Our customers want one robot that carries trays of parts from bench to bench and handles them there, on shifts when nobody is free to do it.
We need a design for a cobot arm with a gripper on a mobile base, to be built in our sheet-metal and machining shop.

1. Volume is 40 a year. It is a premium product, and hardened moulds or press dies don't pay at this number.
2. The arm handles 5 kg, gripper included, out to 850 mm from its first axis, and points the tool in any direction. Its joints turn at up to 180 degrees a second.
3. The gripper holds parts from 0 to 60 mm wide with 120 N. Refitting its fingers between jobs is acceptable. It comes off the arm by hand, without tools.
4. A work deck, 750 to 950 mm above the floor, carries 100 kg.
5. The robot drives at 1.25 m/s, turns on the spot and uses 6% ramps fully loaded. It stops from full speed within 1 m.
6. Without the arm it is at most 620 mm wide and 780 mm long. The whole robot weighs at most 210 kg.
7. It runs six hours on a charge in light duty, with arm and wheels busy about a fifth of the time.
8. It charges at our 48 V, 25 A docks, even when flat. Their contacts are 80 and 112 mm above the floor, with a pilot contact midway.
9. It works among people without a fence: it detects legs on all sides below 250 mm, senses force at the tool and has stop buttons in reach.
10. It works indoors at 0 to 45 °C, to IP30.
11. The arm's foot also fits our benches: four M8 on a 132 mm circle, and two 8 mm pins 120 mm apart. The tool face is ISO 9409-1-50-4-M6.
12. Battery and electrics can be reached without taking the arm off.

---

**Loads at the floor and at the shoulder**

1. **Wheels.** I allow 182 kg for the robot, 100 kg on the deck and 4 kg in the gripper: 286 kg. A 6% climb with 2% rolling resistance takes 286 × 9.81 × 0.08 = 224 N, or 8.4 N m on each of two 150 mm wheels. A stop at 1 m/s² from 1.25 m/s takes 0.78 m and 10.7 N m a wheel.

2. **Shoulder.** The payload takes 5 × 9.81 × 0.85 = 42 N m. The links beyond the shoulder, estimated at 14 kg with their centre 0.44 m out, add 60 N m. That makes 102 N m.

**Keeping the driven wheels on the floor**

3. **Two driven wheels at mid-length and four castors.** Four driven omnidirectional wheels would also turn on the spot, but need four gear motors where two are enough. Each wheel has a 250 W servo with a 20:1 planetary gearhead, whose bearings carry the wheel. It gives 15 N m continuously and 40 N m at peak.

4. **A rocker on each side.** With everything fixed to the chassis, the foot of a 6% ramp would leave a gap of 464 / 4 × 0.06 = 7 mm under the driven wheel. So each driven wheel shares a rocker with a front castor, and can move 9 mm either way against the castors' line. A wheel that is only sprung would not gain load from the deck.

5. **A spring on each rocker's tail.** The rocker alone puts 214 N on a driven wheel of the empty robot. A spring of 3 mm wire, compressed by 30 mm, presses with 4.19 × 30 = 126 N at 250 mm from the pivot and raises this to 384 N. The empty stop then needs a friction of 91 / 384 = 0.24 instead of 0.43, before weight shifts. With the deck loaded the wheel carries 564 N. A stiffer spring would take more weight off the castors, which keep the body level.

**Deck, arm and scanners in one small plan**

6. **The arm stands at the rear, 205 mm behind the middle.** In the middle it would leave about 250 mm of deck on either side. At the rear it leaves 425 mm in one piece, and still reaches 318 mm past the front edge.

7. **The scanners sit in a slot around a narrow waist.** Hung on the front and rear, two 96 mm scanners would make the 655 mm body 847 mm long. Instead they hang at opposite corners, each seeing 275 degrees, in a 50 mm slot that starts 172 mm above the floor.

8. **The cabinet is a welded frame of 40 × 4 mm tube.** The arm bolts to a 20 mm aluminium plate on it. The deck is 8 mm aluminium. As a beam across 430 mm with 1,000 N spread along its centre line it sees 1,000 × 430 / 4 / 4,533 = 24 MPa.

9. **Sides of acrylic, on magnets.** They pull off to bare the electrics. Steel doors would screen the antennas behind them.

**Six joints from two sets of parts**

10. **Strain wave gears of 101:1, with hollow shafts.** In a planetary gearbox, 0.1 degrees of play would be 1.5 mm at 850 mm. Wires pass through the joint's centre, so only the gripper's short cable runs outside, at the tool. Three joints use size 25 and three size 14. A drive board in each joint means that only a power pair and a bus pair run along the arm.

11. **Torque, axis by axis.**
   - Base: about 6 N m on a 6% slope, plus acceleration, against 110 N m continuous and 150 N m peak.
   - Shoulder: 102 N m against the same. The peak leaves 48 N m for acceleration.
   - Elbow: about 52 N m against the same.
   - Wrists: the part, 3.5 kg at 280 mm from the first wrist axis, takes 9.6 N m; gripper and wrist links add about 4. That uses up the 14 N m continuous rating; the peak is 28 N m.
   - Upper arm tube, 85 mm outside and 80 mm inside: 150,000 / 12,980 = 12 MPa in bending at peak.
   - The gears' crossed roller bearings carry the tilting loads; their catalogue ratings are still to be checked against these.

12. **Brakes that slip.** A sprung pin catches a star wheel on the motor shaft. The wheel is clamped between friction washers and slips at 300 N × 0.2 × 2 × 17 mm = 2 N m, or 206 N m at a large joint. That is above the joint's peak, so it holds, yet a catch at speed does not lock the gear solid.

13. **Links join by spigots with radial screws.** Ten M4 screws at 50 mm radius share 150 N m as 300 N each. A pin lets each link fit one way only.

**A gripper that comes off by hand**

14. **Two racks on one pinion.** A grip of 140 N takes 2 × 140 × 0.008 = 2.2 N m before losses. The motor gives 4 N m for a moment and 1.1 N m continuously, so its brake holds the grip. The fingers cover 30 to 68 mm, or 0 to 36 mm turned round.

15. **A sprung slider holds the gripper by a stud.** It runs at 5 degrees, and so draws the gripper tight against the coupler. A dowel takes the torque. A force and torque sensor for 200 N and 30 N m sits behind the tool face.

**Power**

16. **A 48 V, 21 Ah lithium pack** holds 1,008 Wh. Light duty takes 165 W, which gives 6.1 hours. The dock feeds the battery's side of the power switch, so a flat robot charges.

**Making it, 40 a year**

- Chassis: 5 mm S235, laser cut, bent and welded. The pivot holes are reamed after bending.
- Cover bands: 2 mm DC01, laser cut, with rolled corners.
- Rockers and tray stops: milled from aluminium plate. Arm tubes: turned.
- Joint housings and elbows: sand cast in A356, 280 a year, and bored at the fits. A die would not pay.
- Skirts: 3 mm ABS, vacuum formed over a simple tool, with 3 degrees of draft and a straight lower edge so that they leave it.
- Joint caps and camera pod: printed in nylon powder, without tools.
- Threads and fits are masked before powder coating and anodising.

**Assembly and service**

1. Weld and coat the chassis; fit rear castors, pivot shaft, rockers and springs.
2. Fit battery, front panel, skirts and hatch.
3. Build the waist with its scanners on the bench, and bolt it on. Draw the battery bay's cables up through its two ports, and pack these with foam round the cables.
4. Add the cabinet floor with its electrics, the frame, the shelf with drives and arm controller, and the arm plate. Then fit panes, hood, deck, tray stops and side panels.
5. Build each joint on the bench. Join the arm from the foot outward, plug the leads, then close the caps.
6. Fit the coupler, hold its button in and push the gripper on.

For service, the battery slides out at the rear behind a magnetic hatch. Isolator and fuses are behind a cover that tips out.

**Check against the brief**

1. Volume: suits the processes. Cost: not costed.
2. Arm: motor torque for 5 kg at 850 mm isn't shown: the shoulder's 102 of 110 N m rests on an estimated link mass, still to be worked out; gear and bearing ratings are still to be checked. The links reach 917 mm with the tool pointing down, but only about 730 mm with it pointing back at the base, so full reach in any direction is missed. Upper arm and forearm, together 817 mm, must grow by at least 850 − 730 = 120 mm. The shoulder then carries about 42 + 60 × 937 / 817 = 111 N m, just over its 110 N m continuous, and needs a stronger motor unless a heating test clears it. The links' lengths, the shoulder's motor and the room for it have still to be worked out together. Speed: 180 degrees a second takes 30 × 101 = 3,030 rpm, which the motors' data at 48 V must still confirm. The wrists have no continuous margin in their worst pose, so heating is to be tested.
3. Gripper: met, 0 to 68 mm in two finger positions, and 140 N.
4. Deck: height met, 855 mm. Strength met by calculation for a spread load, 24 MPa against a yield of about 160 MPa; a point load is to be tested. With the full load more than about 100 mm ahead of the deck's middle, a stop on the level would tip the body 2.9 degrees onto the rockers' stops, and for the same stop on a 6% descent there would be next to no room forward. Four corner stops, 20 mm high, therefore hold trays of 400 × 300 mm at the deck's middle; trays of another size need the stops' holes elsewhere. The arm must be folded too, so the safety PLC lets the wheel motors drive only while a safe output of the arm controller tells it that this is so.
5. Speed, turning and climbing: met, with 160 rpm or 1.26 m/s, and 8.4 of 15 N m. Stopping on the level: 0.78 m under control, plus 0.13 m for each 0.1 s of reaction. One metre thus leaves 0.17 s, and the reaction time of scanners, PLC and drives has yet to be added up. Down a 6% ramp the same stop would need a friction of about 0.45, and if power failed there at full speed, the motor brakes alone would take about 1.4 m. The computer, which has the ramps in its map, therefore slows the robot to 0.7 m/s before each descent: the motor brakes then take 1.4 × (0.7 / 1.25)² = 0.44 m. It also sets controlled stops there to 0.4 m/s². Such a stop takes 0.61 m, plus 0.07 m for each 0.1 s of reaction, and, with the slope's 0.6 m/s², needs no more friction and tips the body no more than one on the level. Slowing in time before a ramp is to be tested.
6. Size: met, 552 × 711 mm over front stop button and switches. Mass: met, 182 kg.
7. Running time: 6.1 hours calculated, with no reserve for ageing. Six hours take 990 of the 1,008 Wh, yet the computer shuts down before the pack is empty, so a larger pack must be chosen and room found for it; to be tested. In non-stop work arm and wheels take turns, since the wheels drive only while the arm is folded. That takes at most 110 + 150 = 260 W, which gives 1,008 / 260 = 3.9 hours.
8. Dock: contact heights met, 80 and 112 mm; charging from flat needs 24 V on the dock's pilot contact, which the buyer has still to confirm, and is to be tested.
9. People: all-round view and force limits to be tested. Three stop buttons are fitted: two at the rear, and one at the front, so that nobody has to lean across the deck into the arm's way.
10. Temperature and IP30: to be tested. The cabinet's seams are under 2.5 mm, but the battery bay is open toward the wheels, and 53 mm cable ports lead from there up to the cabinet. Battery, wheel motors and the back of the charging contacts are therefore bought to IP30 themselves, and the waist's two ports are to be packed with self-extinguishing foam round their cables, which isn't in the model yet.
11. Interfaces: met, with four M8 on 132 mm and 8 mm pins 120 mm apart at the foot, and four M6 on 50 mm at the tool.
12. Access: met, through rear hatch, service cover and side panels.

The model that follows does not have the longer links and the shoulder motor called for in point 2, nor the larger battery of point 7. They hold up its release, because the brief asks for the full reach and for six hours.

design.py (build123d, millimetres) builds the pieces and their assembly, and ends with product, the parts list, where each made piece names the folder of its shop programs. Its other words: bodies: what moves as one, the first standing still; joins: how the copies of a body hold; joints: a tree, each at 0 in the pose drawn; stops: copies that meet at the end of a range; couples: gears, screws, belts and cables; rolls: how it runs on the floor; springs: their two ends; cables: drawn only; order: each copy with the way it comes from, and how far; show: about six seconds of the product at work; along: threaded on before the wire is fixed; slings: cloth or cord fast to two bodies; carries: the load of its use; yearly: how many are made in a year; spec: the ratings, loads, sizes and flows of such a product; drives: what moves each axis; tools: tool points with their payload. Part 1 of 5:

FILE: design.py
"""Mobile manipulator: a differential-drive base, a closed cabinet, a six-axis arm and a parallel gripper."""

import math
from collections import defaultdict
from functools import cache
from types import SimpleNamespace
from typing import NamedTuple

from build123d import *


# ---------------------------------------------------------------- body (forward is +y)
WIDTH, LENGTH, CORNER = 550, 655, 95
CLEARANCE = 16                          # under the chassis and the skirt
WAIST_Z, DECK_Z, RIM_Z = 222, 855, 905
PLATE, SHEET = 5, 2                     # chassis steel and cover steel

# chassis
CORE_X, CORE_Y = 195, 170               # half sizes of the waist
FLOOR_Z = CLEARANCE + PLATE
FLOOR_Y, TONGUE_X, TONGUE_Y = 138, 100, 330
MOTOR_GAP, MOTOR_GAP_Z = 84, 126
WALL_FLANGE, ARCH_X, ARCH_Z = 45, 106, 169
WAIST_SCREWS = [(x, y) for x in (-165, 165) for y in (-140, 140)]
CABLE_PORTS, CABLE_PORT_D = [(-140, 0), (140, 0)], 56

# castors and drive wheels under the skirt
CASTOR_X, CASTOR_Y, CASTOR_Z = 185, 232, 128
CASTOR_D, CASTOR_W, CASTOR_TRAIL, CASTOR_PLATE_T = 100, 28, 30, 4
CASTOR_HOLES = [(x, y) for x in (-30, 30) for y in (-40, 40)]
BRACKET_X, BRACKET_L, BRACKET_R, SKIRT_BRACKET = 238, 168, 55, (137, 160)
BRACKET_Z = CASTOR_Z + PLATE
WHEEL_D, WHEEL_W, TRACK, RIM_D = 150, 30, 460, 124
AXLE_Z = WHEEL_D / 2

# Suspension: each swing arm is a rocker with the drive wheel at one end and a front castor at the other, so that the wheel's grip grows
# with the load. The body tips about the pivot, which therefore lies ahead of the deck's middle and as near the castor as that swivels.
# z runs outward from the arm's inner face, x from the pivot to the rear
PIVOT_Y, PIVOT_Z, PIVOT_D, BUSH_D, BUSH_FLANGE = 140, 95, 16, 20, 3
PIVOT_RISE = PIVOT_Z - AXLE_Z
PIVOT_LUG = [(FLOOR_Y, 68), (158, 85), (CORE_Y - PLATE, BRACKET_Z), (FLOOR_Y, BRACKET_Z)]   # on the tub's wall, as (y, z)
SWING_X = CORE_X + BUSH_FLANGE
SWING_T, SWING_BOSS = 12, 36
STOP_ARM, STOP_HOLE = 200, 36
SWING = math.degrees(2 * math.asin((STOP_HOLE - 16) / 4 / math.hypot(STOP_ARM, PIVOT_RISE)))
CASTOR_PAD, CASTOR_PAD_X, CASTOR_PAD_T, BEAM_H, BEAM_TIP = (88, 104), 187, 8, 22, 16
GEARHEAD_PILOT, GEARHEAD_BC, HUB_PILOT, HUB_BC = 66, 82, 30, 48
HUB_FACE, HUB_WEB = 35, 7
SHAFT_END = SWING_X + SWING_BOSS + BUSH_FLANGE + 0.4
# A coil spring presses each rocker's tail down, and so moves weight from the castors to the drive wheel. It drops through a ledge on the
# tub's wall into a pocket in the tail, and the two screws of its cap draw it to its fitted length
WHEEL_SPRING = SimpleNamespace(d=30, wire=3, coils=10, free=95, fitted=65)
SPRING_ARM, SPRING_ROOM, SPRING_POCKET, TAIL_H = 250, 31, 5, 18
SPRING_X, SPRING_Y, SPRING_Z = SWING_X + SWING_BOSS / 2, PIVOT_Y - SPRING_ARM, AXLE_Z + TAIL_H - SPRING_POCKET
SPRING_CAP_W, SPRING_CAP_T, SPRING_LEAD_IN = 32, 6, 0.5
SPRING_PILOT, SPRING_SPIGOT = (SPRING_ROOM - 0.4, 3), (23, 8)   # on the cap, into the ledge and into the spring: diameter and height
LEDGE_Z, LEDGE_L, LEDGE_SCREW_Y = SPRING_Z + WHEEL_SPRING.fitted + SPRING_PILOT[1], 68, 25

# skirt
SKIRT_W, SKIRT_L, SKIRT_Z, SKIRT_DRAFT, SKIRT_EDGE, SKIRT_T = 552, 660, 172, 3, 8, 3
HUMP_Z, HUMP_TOP, HUMP_FOOT = 192, 98, 160
HATCH_X, SEAM = 104, 2
SKIRT_SCREW_X, SKIRT_SCREW_Y = 125, 50  # either side of a castor
# When it is pushed, its lower edge rests on the tub's horns, which reach round the castors, and on a stay either side of the drive wheel
SKIRT_PLAY, HORN_Y, CASTOR_ROOM = 1.5, 272, 164
STAY_Y, STAY_W, STAY_Z = 115, 40, CLEARANCE + 2 * PLATE
BADGE_L, BADGE_H, BADGE_Z, BADGE_PITCH = 200, 42, 111, 180
CONTACT_Z, CONTACT_PITCH = 95, 110

# battery
BATTERY, BATTERY_Y = (180, 220, 130), -176
PLUG_L, PLUG_Z, PAD_W, PAD_T, PAD_GAP = 24, 115, 30, 4, 3
CHARGE_SOCKET, CHARGE_SOCKET_D = (55, 112), 20
STRAP_SCREW_X, TRAY_SCREWS, BATTERY_SCREWS = 124, [(-60, -300), (60, -300)], [(-60, 25), (60, 25)]
MAGNET_D, MAGNET_T, MAGNET_X, MAGNET_Z = 20, 5, 60, (45, 100)
HANDLE, HANDLE_Z, FINGER_SLOT, FINGER_SLOT_AT = (84, 24), 80, (54, 20), (-62, 300)
BUFFER_D, BUFFER_X = 20, 70
PANEL_SCREWS = [(-60, 308), (60, 308)]

# upper storey of the base
WAIST_TOP, BASE_Z, TOP_T = WAIST_Z + PLATE, 320, 8
TOP_PLATE, PILLAR_D = (465, 585), 25
PILLARS = [(x, y) for x in (-215, 215) for y in (-185, 185)]
SCANNER_X, SCANNER_Y, SCANNER_D, SCANNER_DROP, SCANNER_EAR = 202, 253, 86, 42, 42
SCANNER_H, SCANNER_BODY = 80, 96
# A scanner stands on a carrier over a slot in the waist plate. Band and carrier are screwed from below, so with the band lifted 45 it draws out of its corner.
CARRIER, CARRIER_BACK, CARRIER_R, CARRIER_SCREW = (96, 144), 24, 54, (20, 60)   # x runs out along the diagonal

# cabinet frame
TUBE, TUBE_WALL, TUBE_R = 40, 4, 6
POST_X, POST_Y = 215, 267.5
CABINET_FLOOR_T, SHELF_T, SHELF_W = 4, 4, 380
FRAME_Z, FRAME_TOP = BASE_Z + CABINET_FLOOR_T, 835
SHELF_Z, REAR_RAIL_Z = 540, 725         # tops of the rails
RAIL_TAP_X, HANGER_X = 100, 160
SIDE_BOLT_Y, SIDE_DECK_Y = (-225, -175, -125), (-70, 200)
DIN_L, DIN_Y, DIN_SCREW_Y = 370, -160, 177

# bands, as (y, z) along the side
LOWER_EDGE = [(-78, 380), (110, 326)]
UPPER_EDGE = [(-78, 708), (110, 756)]
RAMP = [(-205, RIM_Z), (-100, DECK_Z)]
RAMP_ANGLE = math.degrees(math.atan2(RIM_Z - DECK_Z, RAMP[1][0] - RAMP[0][0]))
SERVICE_Y, SERVICE_Z = (-150, 50), 282
SERVICE_GAP = 2.2                       # over the cover, whose top corner rises as it tips
SERVICE_FOOT, SERVICE_STOP = 25, 15
PORT_L, PORT_H, PORT_Z, PORT_DEEP, PORT_SOCKET_X = 92, 24, 251, 7, 34
# tabs that tie the bands to the frame
TAB_T, TAB_W, TAB_REACH = 4, 30, WIDTH / 2 - SHEET - POST_X
LOWER_TABS = [(POST_X, 140, 0), (-POST_X, 140, 180), (0, POST_Y, 90), (-90, -POST_Y, -90), (90, -POST_Y, -90)]
DECK_TABS = [(s * POST_X, y, 90 - 90 * s) for s in (-1, 1) for y in SIDE_DECK_Y] + [(s * RAIL_TAP_X, POST_Y, 90) for s in (-1, 1)]

# deck and black panels
DECK_T, DECK_SEAM = 8, 0.7
# corner stops keep a tray, and so the full load, at the deck's middle: further forward, a stop would tip the body
TRAY_PLAN, TRAY_MIDDLE_Y, TRAY_PLAY = (400, 300), 112, 2
TRAY_STOP_L, TRAY_STOP_W, TRAY_STOP_H, TRAY_STOP_SEAT = 44, 16, 20, 12
PANEL_T, PANEL_INSET, PANEL_Z, PANEL_TOP, REAR_PANE_TOP, PANEL_SEAM = 4, 3.5, 318, 761, 728, 1.5
HANGER_W, HANGER_DROP = 24, 100
CATCH, CATCH_Z, CATCH_Y, CATCH_MAGNET = (30, 30), 110, 7, (10, 3)   # from the middle of a post
PANE_X = WIDTH / 2 - CORNER - 6

# lamps, fans and buttons
STRIP_L, STRIP_H, STRIP_Z, STRIP_PITCH = 312, 14, 831, 324
LENS_T, LED_GAP, TAPE_T = 7, 4, 1
STRIP_BOARD, STRIP_PLUG, DOT_PLUG = (334, 16), 144, (-32, -42)
DOT_D, DOT_PITCH, DOT_Z = 42, 47, 543
DOTS = [(-DOT_PITCH / 2, DOT_PITCH / 2), (DOT_PITCH / 2, DOT_PITCH / 2), (DOT_PITCH / 2, -DOT_PITCH / 2)]
DOT_BOARD, DOT_SCREWS = 106, [(x, y) for x in (-48, 48) for y in (-48, 48)]
FAN, FAN_X, FAN_Z, FAN_SCREWS = 60, 41, 766, [(x, y) for x in (-25, 25) for y in (-25, 25)]
BUTTON_D, BUTTON_Z = 19, 880
BUTTONS = {"Mode switch": -147, "Reset button": -117, "Start button": -87, "Power button": 147}
STOP_X, STOP_Y, STOP_HOLE_D, FRONT_STOP_Z = 202, -258, 22.3, 815   # two on the console, and one over the camera
POD, POD_Z, POD_SCREW = (130, 48, 30), 759, (56, 10)
CAMERA, CAMERA_SCREW_X, CAMERA_CABLE = (90, 25, 25), 22.5, (35, 7.5)
USB_SOCKET, USB_WINDOW = (8.34, 2.56, 6.2), (15, 9.5)   # USB Type-C in the camera's back, and the way for its plug's body of 12.35 x 6.5

# bought units on plates: length, width, height, x, y, turn
UNITS = {
    "Computer": (190, 140, 55, [(-75, 165, 0)]),
    "Safety PLC": (100, 115, 65, [(0, -5, 0)]),
    "Router": (110, 90, 40, [(135, 165, 90)]),
    "Inertial unit": (40, 40, 18, [(63, 165, 90)]),
    "Isolator": (60, 50, 50, [(-203, -100, 90)]),
    "Fuse block": (70, 50, 35, [(-203, 0, 90)]),
    "Traction drive": (110, 75, 30, [(-140, 130, 90), (140, 130, 90)]),
    "Brake chopper": (90, 60, 30, [(140, -110, 90)]),
    "Arm controller": (451, 168, 150, [(0, 0, 90)]),
}
WAIST_UNITS, FLOOR_UNITS, SHELF_UNITS = ("Isolator", "Fuse block"), ("Computer", "Safety PLC", "Router", "Inertial unit"), ("Traction drive", "Brake chopper")
ANTENNAS, ANTENNA_H = [(-160, -210), (160, -210)], 80   # on the shelf, behind the acrylic
EAR, EAR_T = 16, 2
# on the rail: width along it, length, height, places
RAIL_UNITS = {
    "Ethernet switch": (40, 90, 100, [-145]),
    "Converter 12 V": (32, 125, 100, [-104]),
    "Converter 24 V": (40, 125, 100, [-63]),
    "Precharge relay": (18, 80, 70, [-30]),
    "Contactor": (45, 80, 90, [52, 4]),
    "Charge contactor": (36, 80, 70, [96]),
    "Power switch": (45, 90, 70, [140]),
}

# ---------------------------------------------------------------- arm
ARM_Y, ARM_PLATE_T, WELL_R = -205, 20, 80   # the arm stands on a plate in a well of the console
SHOULDER_H, UPPER_ARM, FOREARM = 162.5, 425, 392.2
UPPER_OFFSET, FOREARM_OFFSET, WRIST_OFFSET, WRIST_2, WRIST_3 = 138, 7, 133.3, 99.7, 99.6
POSE = SimpleNamespace(j1=-15, j2=-9.5, j3=103, j4=4.5, j5=-90, j6=26)
RATIO, RIM_SLOPE, GASKET_T, GASKET_GAP, BOARD_T = 101, 0.42, 2, 1.3, 1.6
FIT, SPIGOT_FIT, GLUE = 0.03, 0.08, 0.05   # play of a pilot, of a coupling and of a bonded seat
INNER_GRIP, OUTER_PLAY = 0.01, 0.01     # a ball bearing is tight on its shaft and slides in its seat
OUTER_BOND = 0.02                       # but for the motor's fixed bearing, which is bonded in it
LAND, LIP_GRIP = 0.05, 0.2              # a seal's land lies under the seat beside it, and its lip grips it
PRELOAD_T, WAVE_SET, WASHER_T = 1, 0.2, 0.5   # room of a bearing's wave spring, how far a wave spring is drawn into its seat, friction washer
CLOCK_D, SMALL_CLOCK_D, CLOCK_L, CLOCK_PROUD = 4, 3, 8, 3   # the pins that clock the couplings
LEAD_BUSH, POST_STUD = 6.5, 10
LEAD_SLOT, LEAD_CHANNEL, LEAD_NOTCH = 6, 2.5, 5.5   # the motor leads' way under the bearing plate: width, height, and depth of the notch in its rim
PEG_D, PEG_BACK = 3, 4.6                # the peg of a Micro-Fit header, behind its mouth

# A coupling: a spigot in a bore, radial screws through both, a pin 1.5 d or more from the spigot's end, and a rubber band over them
BIG = SimpleNamespace(od=114, seat=110, band=14, band_t=2.5, bore=100, spigot=13, screw=4, screw_l=12, count=10, pin=CLOCK_D, pin_z=4.5)
MID = SimpleNamespace(od=88, seat=84, band=12, band_t=2, bore=76, spigot=11, screw=4, screw_l=10, count=8, pin=CLOCK_D, pin_z=4.5)
LITTLE = SimpleNamespace(od=75, seat=71, band=9, band_t=2, bore=64, spigot=8, screw=3, screw_l=8, count=8, pin=SMALL_CLOCK_D, pin_z=3.5)

# A joint: z runs from the coupling face of the output toward the cap, x toward the neck
LARGE = SimpleNamespace(
    name="Large", coupling=BIG, od=116, wall=4, front=3.5, axis_z=66, neck=72, rim_z=101.5, blend=4,
    cap=[(58.5, 110, 0.32), (57.5, 117, 0.22), (55, 123, 0.14), (51, 127, 0.09), (45, 129, 0.07)], cap_t=2.5,
    collar=(106, 2.5), web=(-2, 5), pilot=(94, 7), rim_bore=86, tube_hub=(24, -10),
    spline=(85, 62.4), spline_z=19, gear_d=110, hat_z=(35, 38), cup=(62, 6.5), cam=(24, 7), cam_grip=0.04,   # the faces of a size 25 hollow strain wave unit
    gear_bc=102, gear_n=12, out_bc=77, out_n=16, screw=4, screw_l=30, thread=12.5, nose_seal=32, seal_t=4, seal_boss=40,
    bearing=(25, 37, 7), inner_ring=28.8, lip=32, web_z=47, stator=(80, 48), stator_z=(49, 73), magnets=(47, 32),
    shoulder_z=75, plate=(102, 5), plate_flat=42, shaft_bore=20, shaft_end=93.5, tube=(18, 15), tube_bearing=(17, 26, 5), tube_ring=19.9,
    hub=(30, 38, 2), hub_z=84, star=(56, 44, 2), slip_spring=(0.6, 2), clip=(28.6, 1.5, 3.5), brake_angle=90, brake=(32, 50, 14, 12), lead_angle=270,
    encoder=(44, 32, 29), board_z=105, board_d=100, post_r=46, posts=(45, 135, 225, 315), upper_post=10,
    way=(36, 76, 44), wire=2.4, inner_plug=-20, outer_plug=35, plug_z=4.5, bus_plugs=None, motor_plug=(0, -42), motor_pins=3.96, lead_flat=None, brake_plug=(-40, 19))
SMALL = SimpleNamespace(
    name="Small", coupling=LITTLE, od=76, wall=3, front=2.5, axis_z=52, rim_z=76.5, blend=3,
    cap=[(38.5, 84, 0.32), (37.8, 90, 0.22), (36, 95, 0.14), (33, 98.5, 0.09), (28, 100, 0.07)], cap_t=2,
    collar=(68, 1.5), web=(-1.5, 4), pilot=(60, 5.5), rim_bore=52, tube_hub=(18, -6),
    spline=(50, 36.4), spline_z=13, gear_d=70, hat_z=(24, 26), cup=(36, 5), cam=(16, 5.5), cam_grip=0.03,   # the faces of a size 14 hollow strain wave unit
    gear_bc=64, gear_n=8, out_bc=44, out_n=8, screw=3, screw_l=20, thread=9, nose_seal=22, seal_t=3, seal_boss=29,
    bearing=(17, 26, 5), inner_ring=19.9, lip=23, web_z=33, stator=(48, 28), stator_z=(35, 55), magnets=(27, 21),
    shoulder_z=57, plate=(67, 4), plate_flat=25, shaft_bore=14, shaft_end=70.5, tube=(13, 10.4), tube_bearing=(12, 18, 4), tube_ring=13.9,
    hub=(21, 27, 1), hub_z=64, star=(36, 28, 1.5), slip_spring=(0.3, 1.5), clip=(20, 1.2, 2.7), brake_angle=120, brake=(19.5, 31, 10, 8), lead_angle=280,
    encoder=(30, 22, 20), board_z=81, board_d=67, post_r=28, posts=(60, 180, 300), upper_post=6,
    way=(26, 57, 27), wire=1.8, inner_plug=-13.5, outer_plug=17.5, plug_z=2.5, bus_plugs=((-9, 9), (20.5, 9.2)), motor_plug=(-7, -27.5), motor_pins=2.5, lead_flat=31, brake_plug=(-26, 12))
SMALL.neck, LONG_NECK = WRIST_2 - SMALL.axis_z, WRIST_OFFSET - FOREARM_OFFSET - SMALL.axis_z

# foot: four M8 on 132, two 8 mm pins
FOOT_D, FOOT_BC, FOOT_FLANGE, FOOT_CONE, FOOT_PIN_R = 149, 132, 12, 72, 60
FOOT_H = SHOULDER_H - LARGE.axis_z
FOOT_ROOM, SCALLOP_D, ARM_CABLE_D, FOOT_PIN_DEPTH = 104, 18, 30, 12
UPPER_D, UPPER_BORE, UPPER_FLARE = 85, 80, 16
UPPER_L = UPPER_ARM - 2 * LARGE.neck
ELBOW_Z, ELBOW_X = UPPER_OFFSET - FOREARM_OFFSET - LARGE.axis_z, 88
ELBOW_WALLS = (11, 6.5, 4.5, 4.5, 4.5, 6.5, 10)   # from end to end
FORE_D, FORE_BORE, FORE_FLARE = 72, 58, 16
FORE_L = FOREARM - ELBOW_X - LONG_NECK
STRAP_W, STRAP_T, UPPER_STRAP, FORE_STRAP = 13, 2, 20, 84

# tool end: z runs back from the coupling face; the face is ISO 9409-1-50-4-M6
TOOL_D, TOOL_L = 73, WRIST_3 - SMALL.axis_z
TOOL_FACE_D, TOOL_BC, TOOL_RECESS, TOOL_PIN = 63, 50, 31.5, 6
TOOL_WEB, SENSOR_Z, SENSOR_D, SENSOR_T = 22, 25, 58, 10
SENSOR_OUTER_BC, SENSOR_INNER_BC, SOCKET_Z, SOCKET_ANGLE = 46, 22, 15.5, 30
SENSOR_PIN_ANGLE, SENSOR_PIN_IN = 90, (5, 3)   # a pin on each of its bolt circles, and how deep each stands in it
SOCKET_PITCH = 1                        # M8 x 1 of IEC 61076-2-104
TOOL_BOARD_D, TOOL_BOARD_FLAT, TOOL_POST, TOOL_PLUG = 54, 16, 6, (12, 6.5)   # x runs toward the socket
TOOL_INLET_Y, TOOL_INLET_Z = -15.5, 3.4   # pins and leads of the supply's side-entry JST XH, which lies 7 high under the flange's hub

# ---------------------------------------------------------------- gripper: z runs from the tool face to the finger tips
COUPLER_D, COUPLER_T, COUPLER_END = 73, 16, 20
# The quick changer: a spigot centres the gripper, and one dowel keys it and takes its torque. The release button is a slider whose keyhole
# catches the head of the gripper's draw stud. Its bore slants, so its spring wedges the gripper's rim against the coupler, and no load drives it back.
BUTTON_ROD, BUTTON_AT, BUTTON_PROUD = 12, 11, 6
WEDGE, LATCH_TRAVEL, LATCH_WEAR, LATCH_X, LATCH_L = 5, 5, 2, 24, 14   # the slider's slant, its stroke and what it has left for scatter and wear; its stop pin
BUTTON_END, BUTTON_FLOOR = -8, -20      # along the slider from the axis
LATCH_SPRING = SimpleNamespace(d=11, wire=1, coils=3, free=16.5)    # 15 N at rest, 32 N pressed
DRAW_D, DRAW_NECK, DRAW_HEAD, DRAW_Z, DRAW_FLANGE = 8, (5, 6), (7.8, 3), 11.5, (12, 1.5)   # the stud's seat, neck and head, the head's shoulder, and its flange
KEYHOLE, DRAW_HOLE = (8.4, 5.2), 8.5
KEY_AT, KEY_IN = (0, 24), 6.5           # the dowel, and how deep it stands in the coupler
GRIP_RECESS, GRIP_FLOOR = 63, (20.5, 26)
CONTACT_X, CONTACT, CONTACT_LEADS = -27.3, (13, 4.4, 4), (10, 3.2)   # the contact blocks, and the slot behind each
GRIP_NECK_D, GRIP_NECK_Z, GRIP_CONE = 70, 50, (106, 69)
GRIP_BODY, GRIP_R, GRIP_END = (90, 71), 12, 106
GRIP_ROOM, GRIP_ROOM_R, GRIP_BORE, GRIP_MOTOR = (82, 64), 9, 63, (56, 48)
GRIP_DECK_Z, GRIP_DECK_T, GRIP_POST_X, GRIP_COVER_T = 76, 4, 34.5, 8
RAIL_Y, RAIL_L, RAIL_SCREWS = 20, 70, (-30, -10, 10, 30)            # size 9 profile rail
JAW_Z, JAW_T, JAW_TRAVEL, CARRIAGE_X = 90, 7.5, 19, 13
CARRIAGE_SCREWS = [(CARRIAGE_X + x, RAIL_Y + y) for x in (-8, 8) for y in (-7.5, 7.5)]
FOLDED, PLEATS, PLEAT_H, PLEAT_T = 6, 4, 4, 0.3                     # the bellows on each side of a jaw
MODULE, PINION_TEETH, PINION_HUB, MOTOR_BC, SHAFT_FLAT = 0.8, 20, (13, 8), 26, 2.5   # 20 teeth are hobbed without undercut
PITCH_R = MODULE * PINION_TEETH / 2
JAW_EDGE = PITCH_R - MODULE             # the tips of the rack's teeth
JAW_POST, JAW_SLOT_Y, FINGER_Z = (26, 34, JAW_EDGE, 24), (6, 25), 115
FINGER_SCREWS = [(30, 11.5), (30, 19.5)]
FINGER_X, FINGER_W, FINGER_T, FINGER_FOOT, TIP_Z, TIP_T = 38, 22, 4, 5, (124, 162), 2

# ---------------------------------------------------------------- helpers
UP, DOWN = (0, 0, 1), (0, 0, -1)
ON = (Align.CENTER, Align.CENTER, Align.MIN)
UNDER = (Align.CENTER, Align.CENTER, Align.MAX)
PITCH = {2: 0.4, 3: 0.5, 4: 0.7, 5: 0.8, 6: 1, 8: 1.25, 10: 1.5}
CLEAR = {3: 3.4, 4: 4.5, 5: 5.5, 6: 6.6, 8: 9, 10: 11}
TAP_DRILL = {3: 2.5, 4: 3.3, 5: 4.2, 6: 5, 8: 6.8, 10: 8.5}
POINT = 0.3                             # a 118 degree drill point, in diameters
CLINCH = {3: (4.2, 6.3, 1.5), 4: (5.4, 7.9, 2)}   # self-clinching nuts: shank, body, height
WELD_NUT_HOLE, WELD_NUT_COLLAR = 10.5, 0.9   # the hole in which a weld nut DIN 929 M8 centres, and its collar's height
SINK = 2.24                             # head of ISO 10642, in diameters
SUNK = 0.2                              # how far a countersunk head lies under the face


class Drilled(NamedTuple):
    """A hole from its mouth: plain, tapped or reamed; blind ones end in the drill's point."""
    at: tuple
    along: tuple
    d: float
    depth: float
    kind: str = "plain"
    blind: bool = False
    sink: float = 0
    fine: float = 0                     # the pitch, if not the coarse one

    @property
    def pitch(self):
        return self.fine or PITCH[self.d]

    @property
    def core(self):
        return self.d - self.fine if self.fine or self.kind != "tap" else TAP_DRILL[self.d]

    @property
    def drilled(self):
        return self.depth + (3 * self.pitch if self.blind and self.kind == "tap" else 0)


def plain(spots, z, d, depth, along=DOWN):
    return [Drilled((x, y, z), along, d, depth) for x, y in spots]


def tapped(spots, z, d, depth, along=DOWN, blind=False):
    return [Drilled((x, y, z), along, d, depth, "tap", blind) for x, y in spots]


def sunk(at, along, screw, depth):
    return Drilled(at, along, CLEAR[screw], depth, sink=SINK * screw + 2 * SUNK)


def polar(r, angle):
    return r * math.cos(math.radians(angle)), r * math.sin(math.radians(angle))


def circle(d, count, start=None):
    """Places on a bolt circle; the first lies half a step from +x unless start says otherwise."""
    return [polar(d / 2, (180 / count if start is None else start) + 360 * k / count) for k in range(count)]


def moved(holes, place):
    return [h._replace(at=tuple((place * Pos(h.at)).position), along=way(place, h.along)) for h in holes]


def way(place, direction):
    return tuple(round(v, 6) for v in (place * Pos(direction)).position - place.position)


def section(points):
    """The half section of a round piece from its (diameter, z) corners; a third number chamfers a corner."""
    corners = []
    for k, (d, z, *edge) in enumerate(points):
        here = Vector(d / 2, z)
        beside = [Vector(p[0] / 2, p[1]) for p in (points[k - 1], points[(k + 1) % len(points)])]
        corners += [here + (p - here).normalized() * edge[0] for p in beside] if edge else [here]
    return Plane.XZ * Face(Wire.make_polygon(corners))


def ring(outer, inner, z0, z1):
    return section([(inner, z0), (outer, z0), (outer, z1), (inner, z1)])


def drill(holes):
    """Cuts the holes out of the piece that is being built."""
    tools = []
    for h in holes:
        mouth = [(h.sink + 1, -0.5), (h.d, (h.sink - h.d) / 2)] if h.sink else [(h.d, -0.01)]
        floor = [(h.d, h.depth + (0 if h.blind else 0.01))]
        if h.blind and h.kind == "tap":
            floor += [(h.core, h.depth), (h.core, h.drilled)]
        tip = (0, floor[-1][1] + (POINT * h.core if h.blind else 0))
        tools.append(Plane(h.at, z_dir=h.along) * Solid.revolve(section([(0, mouth[0][1]), *mouth, *floor, tip]), 360, Axis.Z))
    add(tools, mode=Mode.SUBTRACT)


def bent(points, thickness, radius):
    """The section of a bent sheet: points run along one face, and the metal lies to their left."""
    line = [Vector(p) for p in points]
    ways = [(b - a).normalized() for a, b in zip(line, line[1:])]
    left = [Vector(-w.Y, w.X) for w in ways]
    other = [p + (a + b) * (thickness / (1 + a.dot(b))) for p, a, b in zip(line, left[:1] + left, left + left[-1:])]
    with BuildSketch() as sketch:
        add(Face(Wire.make_polygon(line + other[::-1])))
        for k, (a, b) in enumerate(zip(ways, ways[1:]), 1):
            inside, outside = (other[k], line[k]) if a.cross(b).Z > 0 else (line[k], other[k])
            fillet(sketch.vertices().sort_by_distance(inside)[0], radius)
            fillet(sketch.vertices().sort_by_distance(outside)[0], radius + thickness)
    return sketch.sketch


def plan(inset=0):
    """The body's outline, drawn in by inset."""
    with BuildSketch() as sketch:
        RectangleRounded(WIDTH - 2 * inset, LENGTH - 2 * inset, CORNER - inset)
    return sketch.sketch


def block(x0, x1, y0, y1, z0, z1, mode=Mode.ADD):
    with Locations(((x0 + x1) / 2, (y0 + y1) / 2, (z0 + z1) / 2)):
        Box(abs(x1 - x0), abs(y1 - y0), abs(z1 - z0), mode=mode)


def rounds(spots, d, z0, z1, mode=Mode.ADD):
    with Locations(*[(x, y, z0) for x, y in spots]):
        Cylinder(d / 2, z1 - z0, align=ON, mode=mode)


CENTRE = [(0, 0)]
HOLES = {}                              # the drilled holes of each made piece


# ---------------------------------------------------------------- arm: couplings
def coupling_spots(c, d):
    """Mouths and inward directions of a coupling's screws, on diameter d; its face is z = 0 and the spigot lies below."""
    return [((x * d / 2, y * d / 2, -c.band / 2), (-x, -y, 0)) for x, y in circle(2, c.count)]


def socket_holes(c):
    return [sunk(at, inward, c.screw, (c.seat - c.bore) / 2 + 0.5) for at, inward in coupling_spots(c, c.seat)]


def spigot_holes(c, bore):
    wall = (c.bore - bore) / 2 + 0.3
    return [Drilled(at, inward, c.screw, wall, "tap") for at, inward in coupling_spots(c, c.bore)] + [Drilled((c.bore / 2, 0, -c.pin_z), (-1, 0, 0), c.pin - 0.02, wall, "ream")]


def clock_depth(c):
    return c.pin_z + c.pin / 2 + 0.5


def clock_slot(c):
    """The plan of the slot in a socket's rim that takes the spigot's pin, so that a link fits one way only."""
    with BuildSketch() as sketch:
        with Locations(((c.bore + c.seat) / 4, 0)):
            SlotCenterToCenter((c.seat - c.bore) / 2 + 1, c.pin + FIT)
    return sketch.sketch


def cut_clock_slot(c, face):
    extrude(face * clock_slot(c), clock_depth(c), dir=way(face, DOWN), mode=Mode.SUBTRACT)


def socket_cut(c):
    """What is cut from a neck: the band's seat, and the bore with its lead-in."""
    floor = -c.spigot - 1
    return [ring(c.od + 30, c.seat, -c.band, 0), section([(0, floor), (c.bore, floor), (c.bore, -0.5), (c.bore + 1, 0), (0, 0)])]


def neck_frame(s, neck):
    return Pos(neck, 0, s.axis_z) * Rot(0, 90, 0)


def rim_plane(s, lift=0):
    normal = Vector(-RIM_SLOPE, 0, 1).normalized()
    return Plane(Vector(0, 0, s.rim_z) + normal * lift, x_dir=(1, 0, RIM_SLOPE), z_dir=normal)


def band_bore(c):
    return math.floor(2 * 0.98 * c.seat) / 2


def band(c):
    """Its bore is two per cent under the seat, over which it is stretched."""
    with BuildPart() as part:
        revolve(section([(band_bore(c), -c.band), (c.seat + 2 * c.band_t, -c.band, 0.5), (c.seat + 2 * c.band_t, 0, 0.5), (band_bore(c), 0)]), Axis.Z)
    return part.part


# ---------------------------------------------------------------- arm: joints
def post_spots(s):
    return [polar(s.post_r, a) for a in s.posts]


def brake_spots(s):
    inner, outer, wide, _ = s.brake
    return [tuple(Vector((inner + outer) / 2, side * (wide / 2 + 3.5)).rotate(Axis.Z, s.brake_angle))[:2] for side in (-1, 1)]


def lead_spot(s):
    return polar(sum(s.stator) / 4 + 1, s.lead_angle)


def housing_holes(s, neck):
    return (tapped(circle(s.gear_bc, s.gear_n), s.hat_z[1], s.screw, s.thread, UP, True)
            + tapped(post_spots(s), s.shoulder_z, 3, 7, DOWN, True) + moved(socket_holes(s.coupling), neck_frame(s, neck)))


def housing_skin(s, neck, stock=0):
    """Barrel and neck, blended, with stock on their three ends."""
    with BuildPart() as part:
        rounds(CENTRE, s.od, s.front - stock, s.rim_z + s.od / 2)
        with BuildSketch(Plane((0, 0, s.axis_z), x_dir=(0, 0, -1), z_dir=(1, 0, 0))):
            Circle(s.coupling.od / 2)
        extrude(amount=neck + stock)
        fillet([e for e in part.edges() if e.geom_type == GeomType.BSPLINE], s.blend)
        split(bisect_by=rim_plane(s, stock), keep=Keep.BOTTOM)
    return part.part


def spring_z(s):
    """The floor of the front bearing's seat, on which its wave spring lies."""
    return s.web_z - s.bearing[2] - PRELOAD_T


def seal_z(s):
    """The face of the boss that holds the seal between gear and motor."""
    return spring_z(s) - 1 - s.seal_t


def housing_bore(s):
    seat, seat_z = s.bearing[1] + OUTER_PLAY, spring_z(s)
    top, room, step = s.rim_z + s.od / 2, s.od - 2 * s.wall, s.stator[0] - 4
    lead_in = lambda d, z: [(d + 1, z), (d, z + 0.5)]
    return [(0, s.front), *lead_in(s.gear_d, s.front), (s.gear_d, s.hat_z[1]), (s.seal_boss, s.hat_z[1]), (s.seal_boss, seal_z(s)), *lead_in(s.lip, seal_z(s)), (s.lip, seat_z),
            (seat, seat_z), (seat, s.web_z, 0.4), (step, s.web_z), (step, s.stator_z[0]), (s.stator[0], s.stator_z[0]),
            (s.stator[0], s.shoulder_z, 0.5), (room, s.shoulder_z), (room, top), (0, top)]


def housing(s, neck):
    c, (way_d, way_z, way_x) = s.coupling, s.way
    with BuildPart() as part:
        add(housing_skin(s, neck))
        revolve(section(housing_bore(s)), Axis.Z, mode=Mode.SUBTRACT)
        for cut in socket_cut(c):
            revolve(neck_frame(s, neck) * cut, Axis((0, 0, s.axis_z), (1, 0, 0)), mode=Mode.SUBTRACT)
        if neck > s.neck:
            with BuildSketch(Plane.YZ.offset(s.neck - c.band)):
                with Locations((0, s.axis_z)):
                    Circle(c.bore / 2 - 2)
            extrude(amount=neck, mode=Mode.SUBTRACT)
        with BuildSketch(Plane.YZ.offset(way_x)):   # the wires' way from the board to the neck
            with Locations((0, way_z)):
                Circle(way_d / 2)
        extrude(amount=neck, mode=Mode.SUBTRACT)
        cut_clock_slot(c, neck_frame(s, neck))
        drill(housing_holes(s, neck))
    return part.part


def slanted_circle(r, z, slope):
    plane = Plane((0, 0, z), x_dir=(1, 0, slope), z_dir=(-slope, 0, 1))
    return Wire([Edge.make_ellipse(r * math.hypot(1, slope), r, plane)])


def cap(s):
    """A printed dome, deep on the side away from the neck, on a boss over each standoff."""
    rim_z = s.rim_z + GASKET_GAP * math.hypot(1, RIM_SLOPE)
    rows = [(s.cap[0][0], rim_z, RIM_SLOPE), *s.cap]
    outside = Solid.make_loft([slanted_circle(*row) for row in rows])
    inside = Solid.make_loft([slanted_circle(r - s.cap_t - 0.3, z - s.cap_t, slope) for r, z, slope in rows])
    seat = s.board_z + BOARD_T + s.upper_post
    with BuildPart() as bosses:
        rounds(post_spots(s), 9, seat, s.rim_z + s.od)
    with BuildPart() as part:
        add(outside)
        add(inside - bosses.part, mode=Mode.SUBTRACT)
        rounds(post_spots(s), 9, seat, seat + 3)
        rounds(post_spots(s), 6.4, seat + 3, s.rim_z + s.od, Mode.SUBTRACT)
        rounds(post_spots(s), CLEAR[3], seat, seat + 3, Mode.SUBTRACT)
    return part.part


def gasket(s):
    stretch = math.hypot(1, RIM_SLOPE)
    with BuildPart() as part:
        with BuildSketch():
            Ellipse(s.od / 2 * stretch, s.od / 2)
            Ellipse((s.od / 2 - s.wall) * stretch, s.od / 2 - s.wall, mode=Mode.SUBTRACT)
        extrude(amount=GASKET_T)
    return part.part


def seal_floor(s):
    """The floor of the output flange's seal seat, on which the wire tube's shoulder stands."""
    return s.web[1] - s.seal_t


def flange_profile(s, hub=True):
    c, (collar_d, collar_z), (back, face), (pilot_d, pilot_z), (hub_d, hub_z) = s.coupling, s.collar, s.web, s.pilot, s.tube_hub
    room = [(hub_d, hub_z), (hub_d, back), (s.rim_bore, back)] if hub else [(s.rim_bore, hub_z)]
    return [(s.rim_bore, -c.spigot), (c.bore - SPIGOT_FIT, -c.spigot, 0.5), (c.bore - SPIGOT_FIT, 0), (collar_d, 0), (collar_d, collar_z), (pilot_d, collar_z),
            (pilot_d, pilot_z), (s.spline[0] + FIT, pilot_z, 0.4), (s.spline[0] + FIT, face), (s.nose_seal, face, 0.4), (s.nose_seal, seal_floor(s)),
            (s.tube_bearing[0], seal_floor(s)), (s.tube_bearing[0], hub_z), *room]


def flange_holes(s):
    return plain(circle(s.out_bc, s.out_n), s.web[1], CLEAR[s.screw], s.web[1] - s.web[0]) + spigot_holes(s.coupling, s.rim_bore)


def turned(profile, holes=()):
    with BuildPart() as part:
        revolve(section(profile), Axis.Z)
        if holes:
            drill(holes)
    return part.part


def sleeve(outer, inner, z0, z1, edge=0.3):
    return [(inner, z0), (outer, z0, edge), (outer, z1, edge), (inner, z1)]


def plain_ring(outer, inner, z0, z1):
    with BuildPart() as part:
        with BuildSketch(Plane.XY.offset(z0)):
            Circle(outer / 2)
            Circle(inner / 2, mode=Mode.SUBTRACT)
        extrude(amount=z1 - z0)
    return part.part


def slide_ring(s):
    return plain_ring(s.od - 1, s.collar[0] + 0.5, 0, s.front - 0.5)


def tube_bearing_z(s):
    return s.shaft_end + 0.5


def tube_profile(s):
    """Bonded against a shoulder in the flange; its other end runs in a bearing in the brake hub, right under the output's encoder ring."""
    (outer, bore), end, z0, z1 = s.tube, s.tube_bearing[0], s.tube_hub[1], s.board_z - 2
    return [(bore, z0, 0.3), (end - FIT, z0, 0.2), (end - FIT, seal_floor(s)), (outer, seal_floor(s)), (outer, tube_bearing_z(s)),
            (end - OUTER_PLAY, tube_bearing_z(s)), (end - OUTER_PLAY, z1, 0.2), (bore, z1, 0.3)]


def rear_bearing_z(s):
    return s.stator_z[1] + 2


def rear_bearing_top(s):
    """The fixed bearing takes the gear's thrust both ways: its inner ring lies between the shaft's shoulder and the brake hub's nose,
    and its outer ring is bonded in the bearing plate, against a lip on the side toward which a driving gear pulls."""
    return rear_bearing_z(s) + s.bearing[2]


def shoulder_d(s):
    return s.inner_ring - 0.8


def shaft_rounds(s):
    """The ground stretches, (diameter, from, to): seal land, wave generator, seal land, both bearings and brake hub."""
    seat, press, seat_z = s.bearing[0] + INNER_GRIP, s.cam[0] + s.cam_grip, s.web_z - s.bearing[2]
    hub_seat = rear_bearing_top(s) - 0.3
    return [(s.cam[0] - LAND, seal_floor(s) + 0.5, s.cam[1]), (press, s.cam[1], s.spline_z), (s.bearing[0] - LAND, s.spline_z, seat_z), (seat, seat_z, s.web_z),
            (seat, rear_bearing_z(s), hub_seat), (press, hub_seat, s.shaft_end)]


def shaft_profile(s):
    shoulder, rotor, (z0, z1) = shoulder_d(s), s.magnets[1] - 0.05, s.stator_z
    nose, *ground, end = [(d, z) for d, *ends in shaft_rounds(s) for z in ends]
    middle = [(shoulder, s.web_z), (shoulder, z0), (rotor, z0, 0.4), (rotor, z1 - 2), (rotor + 2, z1 - 2), (rotor + 2, z1 - 0.5), (shoulder, z1 - 0.5), (shoulder, rear_bearing_z(s))]
    return [(s.shaft_bore, nose[1]), (*nose, 0.4), *ground[:7], *middle, *ground[7:], (*end, 0.4), (s.shaft_bore, s.shaft_end)]


def plate_profile(s):
    (d, t), low, z = s.plate, s.shoulder_z - 1.5, s.shoulder_z
    seat, seat_top = s.bearing[1] + OUTER_BOND, rear_bearing_top(s)
    boss, top = s.bearing[1] + 6, s.hub_z - 0.5
    return [(seat, low, 0.4), (s.stator[0] - FIT, low, 0.4), (s.stator[0] - FIT, z), (d, z), (d, z + t, 0.3), (boss, z + t), (boss, top),
            (s.lip, top), (s.lip, seat_top), (seat, seat_top)]


def plate_holes(s):
    top, t = s.shoulder_z + s.plate[1], s.plate[1]
    return plain(post_spots(s), top, CLEAR[3], t) + tapped(brake_spots(s), top, 3, t + 1.5)


def lead_notch(s):
    """Open to the rim, so that the plate goes over the motor's leads with their plug on; the housing's wall then closes it."""
    with BuildSketch() as sketch:
        SlotCenterPoint(polar(s.plate[0] / 2 + 1, s.lead_angle), polar(s.plate[0] / 2 - LEAD_NOTCH + LEAD_SLOT / 2, s.lead_angle), LEAD_SLOT)
    return sketch.sketch


def lead_channel(s):
    """In the plate's underside: the leads run under its roof to the notch, and so never come near the brake's star wheel."""
    with BuildSketch() as sketch:
        SlotCenterPoint(polar((math.hypot(*lead_spot(s)) + s.plate[0] / 2) / 2, s.lead_angle), lead_spot(s), LEAD_SLOT)
    return sketch.sketch


def bearing_plate(s):
    with BuildPart() as part:
        revolve(section(plate_profile(s)), Axis.Z)
        block(s.plate_flat, s.od, -s.od, s.od, 0, s.board_z, Mode.SUBTRACT)   # the wires pass here
        extrude(lead_channel(s), s.shoulder_z + LEAD_CHANNEL, dir=UP, mode=Mode.SUBTRACT)
        extrude(lead_notch(s), s.board_z, dir=UP, mode=Mode.SUBTRACT)
        drill(plate_holes(s))
    return part.part


def slip_stack(s):
    """Where washer, star wheel, washer, wave spring and circlip begin on the brake hub."""
    levels = [s.hub_z + s.hub[2]]
    for thickness in (WASHER_T, s.star[2], WASHER_T, s.slip_spring[1]):
        levels.append(levels[-1] + thickness)
    return levels


def hub_end(s):
    return tube_bearing_z(s) + s.tube_bearing[2] + 0.5


def clip_groove(s):
    """Diameter and both walls, to DIN 471."""
    return s.clip[0], slip_stack(s)[-1] - 0.1, slip_stack(s)[-1] + s.clip[1]


def hub_profile(s, grooved=True):
    (d, flange, t), seat, (root, z0, z1) = s.hub, s.tube_bearing[1] + OUTER_PLAY, clip_groove(s)
    groove = [(d, z0), (root, z0), (root, z1), (d, z1)] * grooved
    nose = [(s.cam[0], rear_bearing_top(s), 0.2), (shoulder_d(s), rear_bearing_top(s)), (shoulder_d(s), s.hub_z)]
    return [*nose, (flange, s.hub_z), (flange, s.hub_z + t), (d, s.hub_z + t), *groove, (d, hub_end(s), 0.4),
            (seat, hub_end(s), 0.3), (seat, s.shaft_end), (s.cam[0], s.shaft_end)]


def friction_washer(s):
    return plain_ring(s.hub[1], s.hub[0] + 0.25, 0, WASHER_T)


def star_wheel(s):
    """Six spokes, between which the brake's pin springs. It stops at once, and the hub slips on between the friction washers."""
    tip, root, t = s.star
    with BuildPart() as part:
        with BuildSketch() as star:
            Circle(root / 2)
            with PolarLocations(tip / 4, 6, 0 if s.brake_angle % 60 else 30):
                Rectangle(tip / 2, 2.5 * t)
            fillet([v for v in star.vertices() if abs(math.hypot(v.X, v.Y) - root / 2) < 0.01], t / 2)
            Circle((s.hub[0] + 0.25) / 2, mode=Mode.SUBTRACT)
        extrude(amount=t)
    return part.part


def drive_board(s):
    with BuildPart() as part:
        with BuildSketch():
            Circle(s.board_d / 2)
            with Locations((s.plate_flat, 0)):
                Rectangle(s.od, s.od, align=(Align.MIN, Align.CENTER), mode=Mode.SUBTRACT)
            if s.lead_flat:   # the motor's leads pass here, to their socket on top
                with Locations((0, -s.lead_flat)):
                    Rectangle(s.od, s.od, align=(Align.CENTER, Align.MAX), mode=Mode.SUBTRACT)
            Circle(s.tube[1] / 2, mode=Mode.SUBTRACT)
            with Locations(*post_spots(s)):
                Circle(1.6, mode=Mode.SUBTRACT)
            with Locations((s.inner_plug - PEG_BACK, 0), (s.outer_plug - PEG_BACK, 0)):
                Circle(PEG_D / 2, mode=Mode.SUBTRACT)
        extrude(amount=BOARD_T)
    return part.part


# bought parts of a joint
def flexspline(s):
    cup, z0 = s.cup
    with BuildPart() as part:
        revolve(section([(cup - 1, z0), (cup, z0), (cup, s.hat_z[1] - 1.5), (s.spline[0] + 2, s.hat_z[1] - 1.5), (s.spline[0] + 2, s.hat_z[0]),
                         (s.gear_d - FIT, s.hat_z[0]), (s.gear_d - FIT, s.hat_z[1]), (s.spline[0], s.hat_z[1]), (s.spline[0], s.hat_z[1] - 1), (cup - 1, s.hat_z[1] - 1)][::-1]), Axis.Z)
        rounds(circle(s.gear_bc, s.gear_n), CLEAR[s.screw], s.hat_z[0], s.hat_z[1], Mode.SUBTRACT)
    return part.part


def roller_groove(s):
    """Corners of the crossed rollers' vee on the outer ring, and where the inner ring ends."""
    middle, half = (s.spline_z + s.hat_z[0]) / 2 - 0.5, (s.gear_d - s.spline[0]) / 12
    return [(middle - half, 0), (middle, 2 * half), (middle + half, 0)], s.hat_z[0] - 1

def roller_outer(s):
    vee, _ = roller_groove(s)
    bore = s.spline[0] + 0.1
    with BuildPart() as part:
        revolve(section([(s.gear_d - FIT, s.spline_z), (s.gear_d - FIT, s.hat_z[0]), (bore, s.hat_z[0]), *[(bore + e, z) for z, e in vee[::-1]], (bore, s.spline_z)]), Axis.Z)
        rounds(circle(s.gear_bc, s.gear_n), CLEAR[s.screw], s.spline_z, s.hat_z[0], Mode.SUBTRACT)
    return part.part


def roller_inner(s):
    vee, top = roller_groove(s)
    with BuildPart() as part:
        revolve(section([(s.spline[1] + 1, s.spline_z), (s.spline[0], s.spline_z), *[(s.spline[0] + e, z) for z, e in vee], (s.spline[0], top), (s.spline[1] + 1, top)]), Axis.Z)
        rounds(circle(s.out_bc, s.out_n), s.screw, s.spline_z, top, Mode.SUBTRACT)
    return part.part


def circular_spline(s):
    with BuildPart() as part:
        revolve(ring(*s.spline, s.web[1], s.spline_z), Axis.Z)
        rounds(circle(s.out_bc, s.out_n), CLEAR[s.screw], s.web[1], s.spline_z, Mode.SUBTRACT)
    return part.part


def wave_generator(s):
    d, z0 = s.cam
    outer = s.cup[0] - 1.1
    return turned([(d, z0), (outer - 9, z0), (outer - 9, z0 + 1.5), (outer - 3, z0 + 1.5), (outer - 3, z0), (outer, z0), (outer, s.spline_z - 2), (d + 6, s.spline_z - 2), (d + 6, s.spline_z), (d, s.spline_z)])


def stator(s):
    (outer, bore), (z0, z1) = s.stator, s.stator_z
    return turned([(bore + 3, z0), (outer - 0.05, z0), (outer - 0.05, z1 - 3), (outer - 4, z1 - 3), (outer - 4, z1, 1), (bore + 3, z1, 1), (bore + 3, z1 - 2), (bore, z1 - 2), (bore, z0 + 2), (bore + 3, z0 + 2)])


def rotor(s):
    return turned(sleeve(*s.magnets, s.stator_z[0] + 1, s.stator_z[1] - 2))


def raceway(sizes, d):
    """The line along which a ball bearing's two rings hold each other."""
    return [(d, 0), (d, sizes[2] / 4), (d + 1.2, sizes[2] / 2), (d, 0.75 * sizes[2]), (d, sizes[2])]


def bearing_inner(sizes, split):
    return turned([(sizes[0], 0), *raceway(sizes, split), (sizes[0], sizes[2])])


def bearing_outer(sizes, split):
    return turned([(sizes[1], 0, 0.3), (sizes[1], sizes[2], 0.3), *raceway(sizes, split + 0.1)[::-1]])


def shaft_seal(bore, outer, t):
    """Its lip looks toward z = t."""
    lip = bore - LIP_GRIP
    return turned([(bore + 1, 0), (outer, 0, 0.3), (outer, t), (outer - 2, t), (outer - 2, 1), (bore + 2.4, 1), (bore + 1.6, t - 0.4), (lip, t - 0.8), (lip, t - 1.2)])


def wave_spring(outer, inner, t, room):
    """Four waves; z = 0 is its seat."""
    rise = room + WAVE_SET - t
    edge = lambda d: Edge.make_spline([(*polar(d / 2, 11.25 * k), rise * (1 + math.cos(math.radians(45 * k))) / 2) for k in range(32)], periodic=True)
    with BuildPart() as part:
        add(Solid.extrude(Face.make_surface_from_curves(edge(outer), edge(inner)), Vector(0, 0, t)))
    return part.part


def preload_spring(s):
    return wave_spring(s.bearing[1] - 0.4, s.lip - 1, 0.25, PRELOAD_T)


def slip_spring(s):
    return wave_spring(s.hub[1] - 1, s.hub[0] + 0.5, *s.slip_spring)


def circlip(s):
    root, t, wide = s.clip
    with BuildPart() as part:
        with BuildSketch():
            Circle(root / 2 + wide)
            with PolarLocations(root / 2 + wide * 0.8, 2, 33, 48):
                Circle(wide * 0.7)
                Circle(wide * 0.3, mode=Mode.SUBTRACT)
            Circle(root / 2, mode=Mode.SUBTRACT)
            Rectangle(root, wide * 0.6, rotation=45, align=(Align.MIN, Align.CENTER), mode=Mode.SUBTRACT)
        extrude(amount=t)
    return part.part


def motor_encoder(s):
    """Its lip lies on the end of the brake hub."""
    (outer, inner, _), end, top, bore, lip = s.encoder, hub_end(s), s.board_z - 2, s.hub[0] + FIT, s.tube_bearing[1] - 1
    return turned([(bore, end - 4), (s.hub[0] + 4, end - 4), (s.hub[0] + 4, end - 1), (outer, end - 1), (outer, top), (inner, top), (inner, end + 0.8), (lip, end + 0.8), (lip, end), (bore, end)])


def output_encoder(s):
    """Its hub stands on the inner ring of the tube's bearing."""
    bore, hub, z0, top = s.tube_bearing[0] + 0.02, s.tube_ring - 0.3, tube_bearing_z(s) + s.tube_bearing[2], s.board_z - 2
    return turned([(bore, z0), (hub, z0), (hub, top - 2.2), (s.encoder[2], top - 2.2), (s.encoder[2], top), (bore, top)])


def brake_solenoid(s):
    """Drawn with current on: the pin is held back, clear of the spokes."""
    (inner, outer, wide, high), z = s.brake, s.shoulder_z + s.plate[1]
    middle = (inner + outer) / 2
    with BuildPart() as part:
        block(inner + 3, outer, -wide / 2, wide / 2, z, z + high)
        with BuildSketch(Plane.XY.offset(z)):
            with Locations((middle, 0)):
                SlotCenterToCenter(wide + 7, 6, rotation=90)
            with Locations((middle, wide / 2 + 3.5), (middle, -wide / 2 - 3.5)):
                Circle(CLEAR[3] / 2, mode=Mode.SUBTRACT)
        extrude(amount=1.5)
        with BuildSketch(Plane.YZ.offset(s.star[0] / 2 + 1)):
            with Locations((0, slip_stack(s)[1] + s.star[2] / 2)):
                Circle(s.star[2])
        extrude(amount=inner + 3 - s.star[0] / 2)
    return part.part


def socket_depth(length, d=3):
    return min(2 * d + 0.5, length - 2)


def standoff(length, stud, d=3, flats=5):
    """Male and female, standing on z = 0."""
    with BuildPart() as part:
        with BuildSketch():
            RegularPolygon(flats / 2, 6, major_radius=False)
        extrude(amount=length)
        rounds(CENTRE, d, -stud, 0)
        rounds(CENTRE, d, length - socket_depth(length, d), length, Mode.SUBTRACT)
    return part.part


def lower_post(s):
    return s.board_z - s.shoulder_z - s.plate[1]


HOLES.update({"Large housing": housing_holes(LARGE, LARGE.neck), "Long wrist housing": housing_holes(SMALL, LONG_NECK), "Short wrist housing": housing_holes(SMALL, SMALL.neck)})
for size in (LARGE, SMALL):
    HOLES.update({f"{size.name} output flange": flange_holes(size), f"{size.name} bearing plate": plate_holes(size)})


def make_large_housing():
    return housing(LARGE, LARGE.neck)


def make_long_wrist_housing():
    return housing(SMALL, LONG_NECK)


def make_short_wrist_housing():
    return housing(SMALL, SMALL.neck)


def make_large_cap():
    return cap(LARGE)


def make_small_cap():
    return cap(SMALL)


def make_large_cap_gasket():
    return gasket(LARGE)


def make_small_cap_gasket():
    return gasket(SMALL)


def make_large_output_flange():
    return turned(flange_profile(LARGE), flange_holes(LARGE))


def make_small_output_flange():
    return turned(flange_profile(SMALL), flange_holes(SMALL))


def make_large_slide_ring():
    return slide_ring(LARGE)


def make_small_slide_ring():
    return slide_ring(SMALL)


def make_large_wire_tube():
    return turned(tube_profile(LARGE))


def make_small_wire_tube():
    return turned(tube_profile(SMALL))


def make_large_motor_shaft():
    return turned(shaft_profile(LARGE))


def make_small_motor_shaft():
    return turned(shaft_profile(SMALL))


def make_large_bearing_plate():
    return bearing_plate(LARGE)


def make_small_bearing_plate():
    return bearing_plate(SMALL)


def make_large_star_wheel():
    return star_wheel(LARGE)


def make_small_star_wheel():
    return star_wheel(SMALL)


def make_large_drive_board():
    return drive_board(LARGE)


def make_small_drive_board():
    return drive_board(SMALL)


def make_large_flexspline():
    return flexspline(LARGE)


def make_small_flexspline():
    return flexspline(SMALL)


def make_large_cross_roller_outer_ring():
    return roller_outer(LARGE)


def make_small_cross_roller_outer_ring():
    return roller_outer(SMALL)


def make_large_cross_roller_inner_ring():
    return roller_inner(LARGE)


def make_small_cross_roller_inner_ring():
    return roller_inner(SMALL)


def make_large_circular_spline():
    return circular_spline(LARGE)


def make_small_circular_spline():
    return circular_spline(SMALL)


def make_large_wave_generator():
    return wave_generator(LARGE)


def make_small_wave_generator():
    return wave_generator(SMALL)


def make_large_stator():
    return stator(LARGE)


def make_small_stator():
    return stator(SMALL)


def make_large_rotor():
    return rotor(LARGE)


def make_small_rotor():
    return rotor(SMALL)


def make_large_bearing_inner_ring():
    return bearing_inner(LARGE.bearing, LARGE.inner_ring)


def make_small_bearing_inner_ring():
    return bearing_inner(SMALL.bearing, SMALL.inner_ring)


def make_large_bearing_outer_ring():
    return bearing_outer(LARGE.bearing, LARGE.inner_ring)


def make_small_bearing_outer_ring():
    return bearing_outer(SMALL.bearing, SMALL.inner_ring)


def make_large_brake_hub():
    return turned(hub_profile(LARGE))


def make_small_brake_hub():
    return turned(hub_profile(SMALL))


def make_large_friction_washer():
    return friction_washer(LARGE)


def make_small_friction_washer():
    return friction_washer(SMALL)


def make_large_slip_spring():
    return slip_spring(LARGE)


def make_small_slip_spring():
    return slip_spring(SMALL)


def make_large_circlip():
    return circlip(LARGE)


def make_small_circlip():
    return circlip(SMALL)


def make_large_preload_spring():
    return preload_spring(LARGE)


def make_small_preload_spring():
    return preload_spring(SMALL)


def make_large_nose_seal():
    return shaft_seal(LARGE.cam[0], LARGE.nose_seal, LARGE.seal_t)


def make_small_nose_seal():
    return shaft_seal(SMALL.cam[0], SMALL.nose_seal, SMALL.seal_t)


def make_large_motor_seal():
    return shaft_seal(LARGE.bearing[0], LARGE.lip, LARGE.seal_t)


def make_small_motor_seal():
    return shaft_seal(SMALL.bearing[0], SMALL.lip, SMALL.seal_t)


def make_large_tube_bearing_inner_ring():
    return bearing_inner(LARGE.tube_bearing, LARGE.tube_ring)


def make_small_tube_bearing_inner_ring():
    return bearing_inner(SMALL.tube_bearing, SMALL.tube_ring)


def make_large_tube_bearing_outer_ring():
    return bearing_outer(LARGE.tube_bearing, LARGE.tube_ring)


def make_small_tube_bearing_outer_ring():
    return bearing_outer(SMALL.tube_bearing, SMALL.tube_ring)


def make_large_motor_encoder_ring():
    return motor_encoder(LARGE)


def make_small_motor_encoder_ring():
    return motor_encoder(SMALL)


def make_large_output_encoder_ring():
    return output_encoder(LARGE)


def make_small_output_encoder_ring():
    return output_encoder(SMALL)


def make_large_brake_solenoid():
    return brake_solenoid(LARGE)


def make_small_brake_solenoid():
    return brake_solenoid(SMALL)


def make_large_lower_standoff():
    return standoff(lower_post(LARGE), POST_STUD)


def make_small_lower_standoff():
    return standoff(lower_post(SMALL), POST_STUD)


def make_large_upper_standoff():
    return standoff(LARGE.upper_post, 6)


def make_small_upper_standoff():
    return standoff(SMALL.upper_post, 6)


def make_lead_bush():
    """With a tapered boot, which grips the cable."""
    return turned([(4.1, -5), (LEAD_BUSH - 0.1, -5, 0.2), (LEAD_BUSH - 0.1, 0), (8, 0), (8, 2), (6, 10), (4.1, 10)])


def make_large_band():
    return band(BIG)


def make_elbow_band():
    return band(MID)


def make_small_band():
    return band(LITTLE)


# ---------------------------------------------------------------- arm: foot, links and tool end
FOOT_BOLTS, FOOT_PINS = circle(FOOT_BC, 4), circle(2 * FOOT_PIN_R, 2, 0)
FOOT_PROFILE = [(FOOT_ROOM, 0, 0.5), (FOOT_D, 0, 0.5), (FOOT_D, FOOT_FLANGE - 2), (BIG.od, FOOT_CONE), (BIG.od, FOOT_H - BIG.band), (BIG.seat, FOOT_H - BIG.band),
                (BIG.seat, FOOT_H), (BIG.bore, FOOT_H, 0.5), (BIG.bore, FOOT_H - BIG.spigot - 1), (BIG.bore - 6, FOOT_H - BIG.spigot - 1), (BIG.bore - 6, FOOT_CONE), (FOOT_ROOM, FOOT_CONE - 10)]
HOLES["Foot"] = (plain(FOOT_BOLTS, FOOT_FLANGE, 8.5, FOOT_FLANGE) + [Drilled((*FOOT_PINS[0], 0), UP, 8 + FIT, FOOT_PIN_DEPTH, "ream", True)]
                 + moved(socket_holes(BIG), Pos(0, 0, FOOT_H)))


def foot_slot():
    """The second pin only stops the foot turning."""
    with BuildSketch() as sketch:
        with Locations(FOOT_PINS[1]):
            SlotOverall(10, 8 + FIT)
    return sketch.sketch
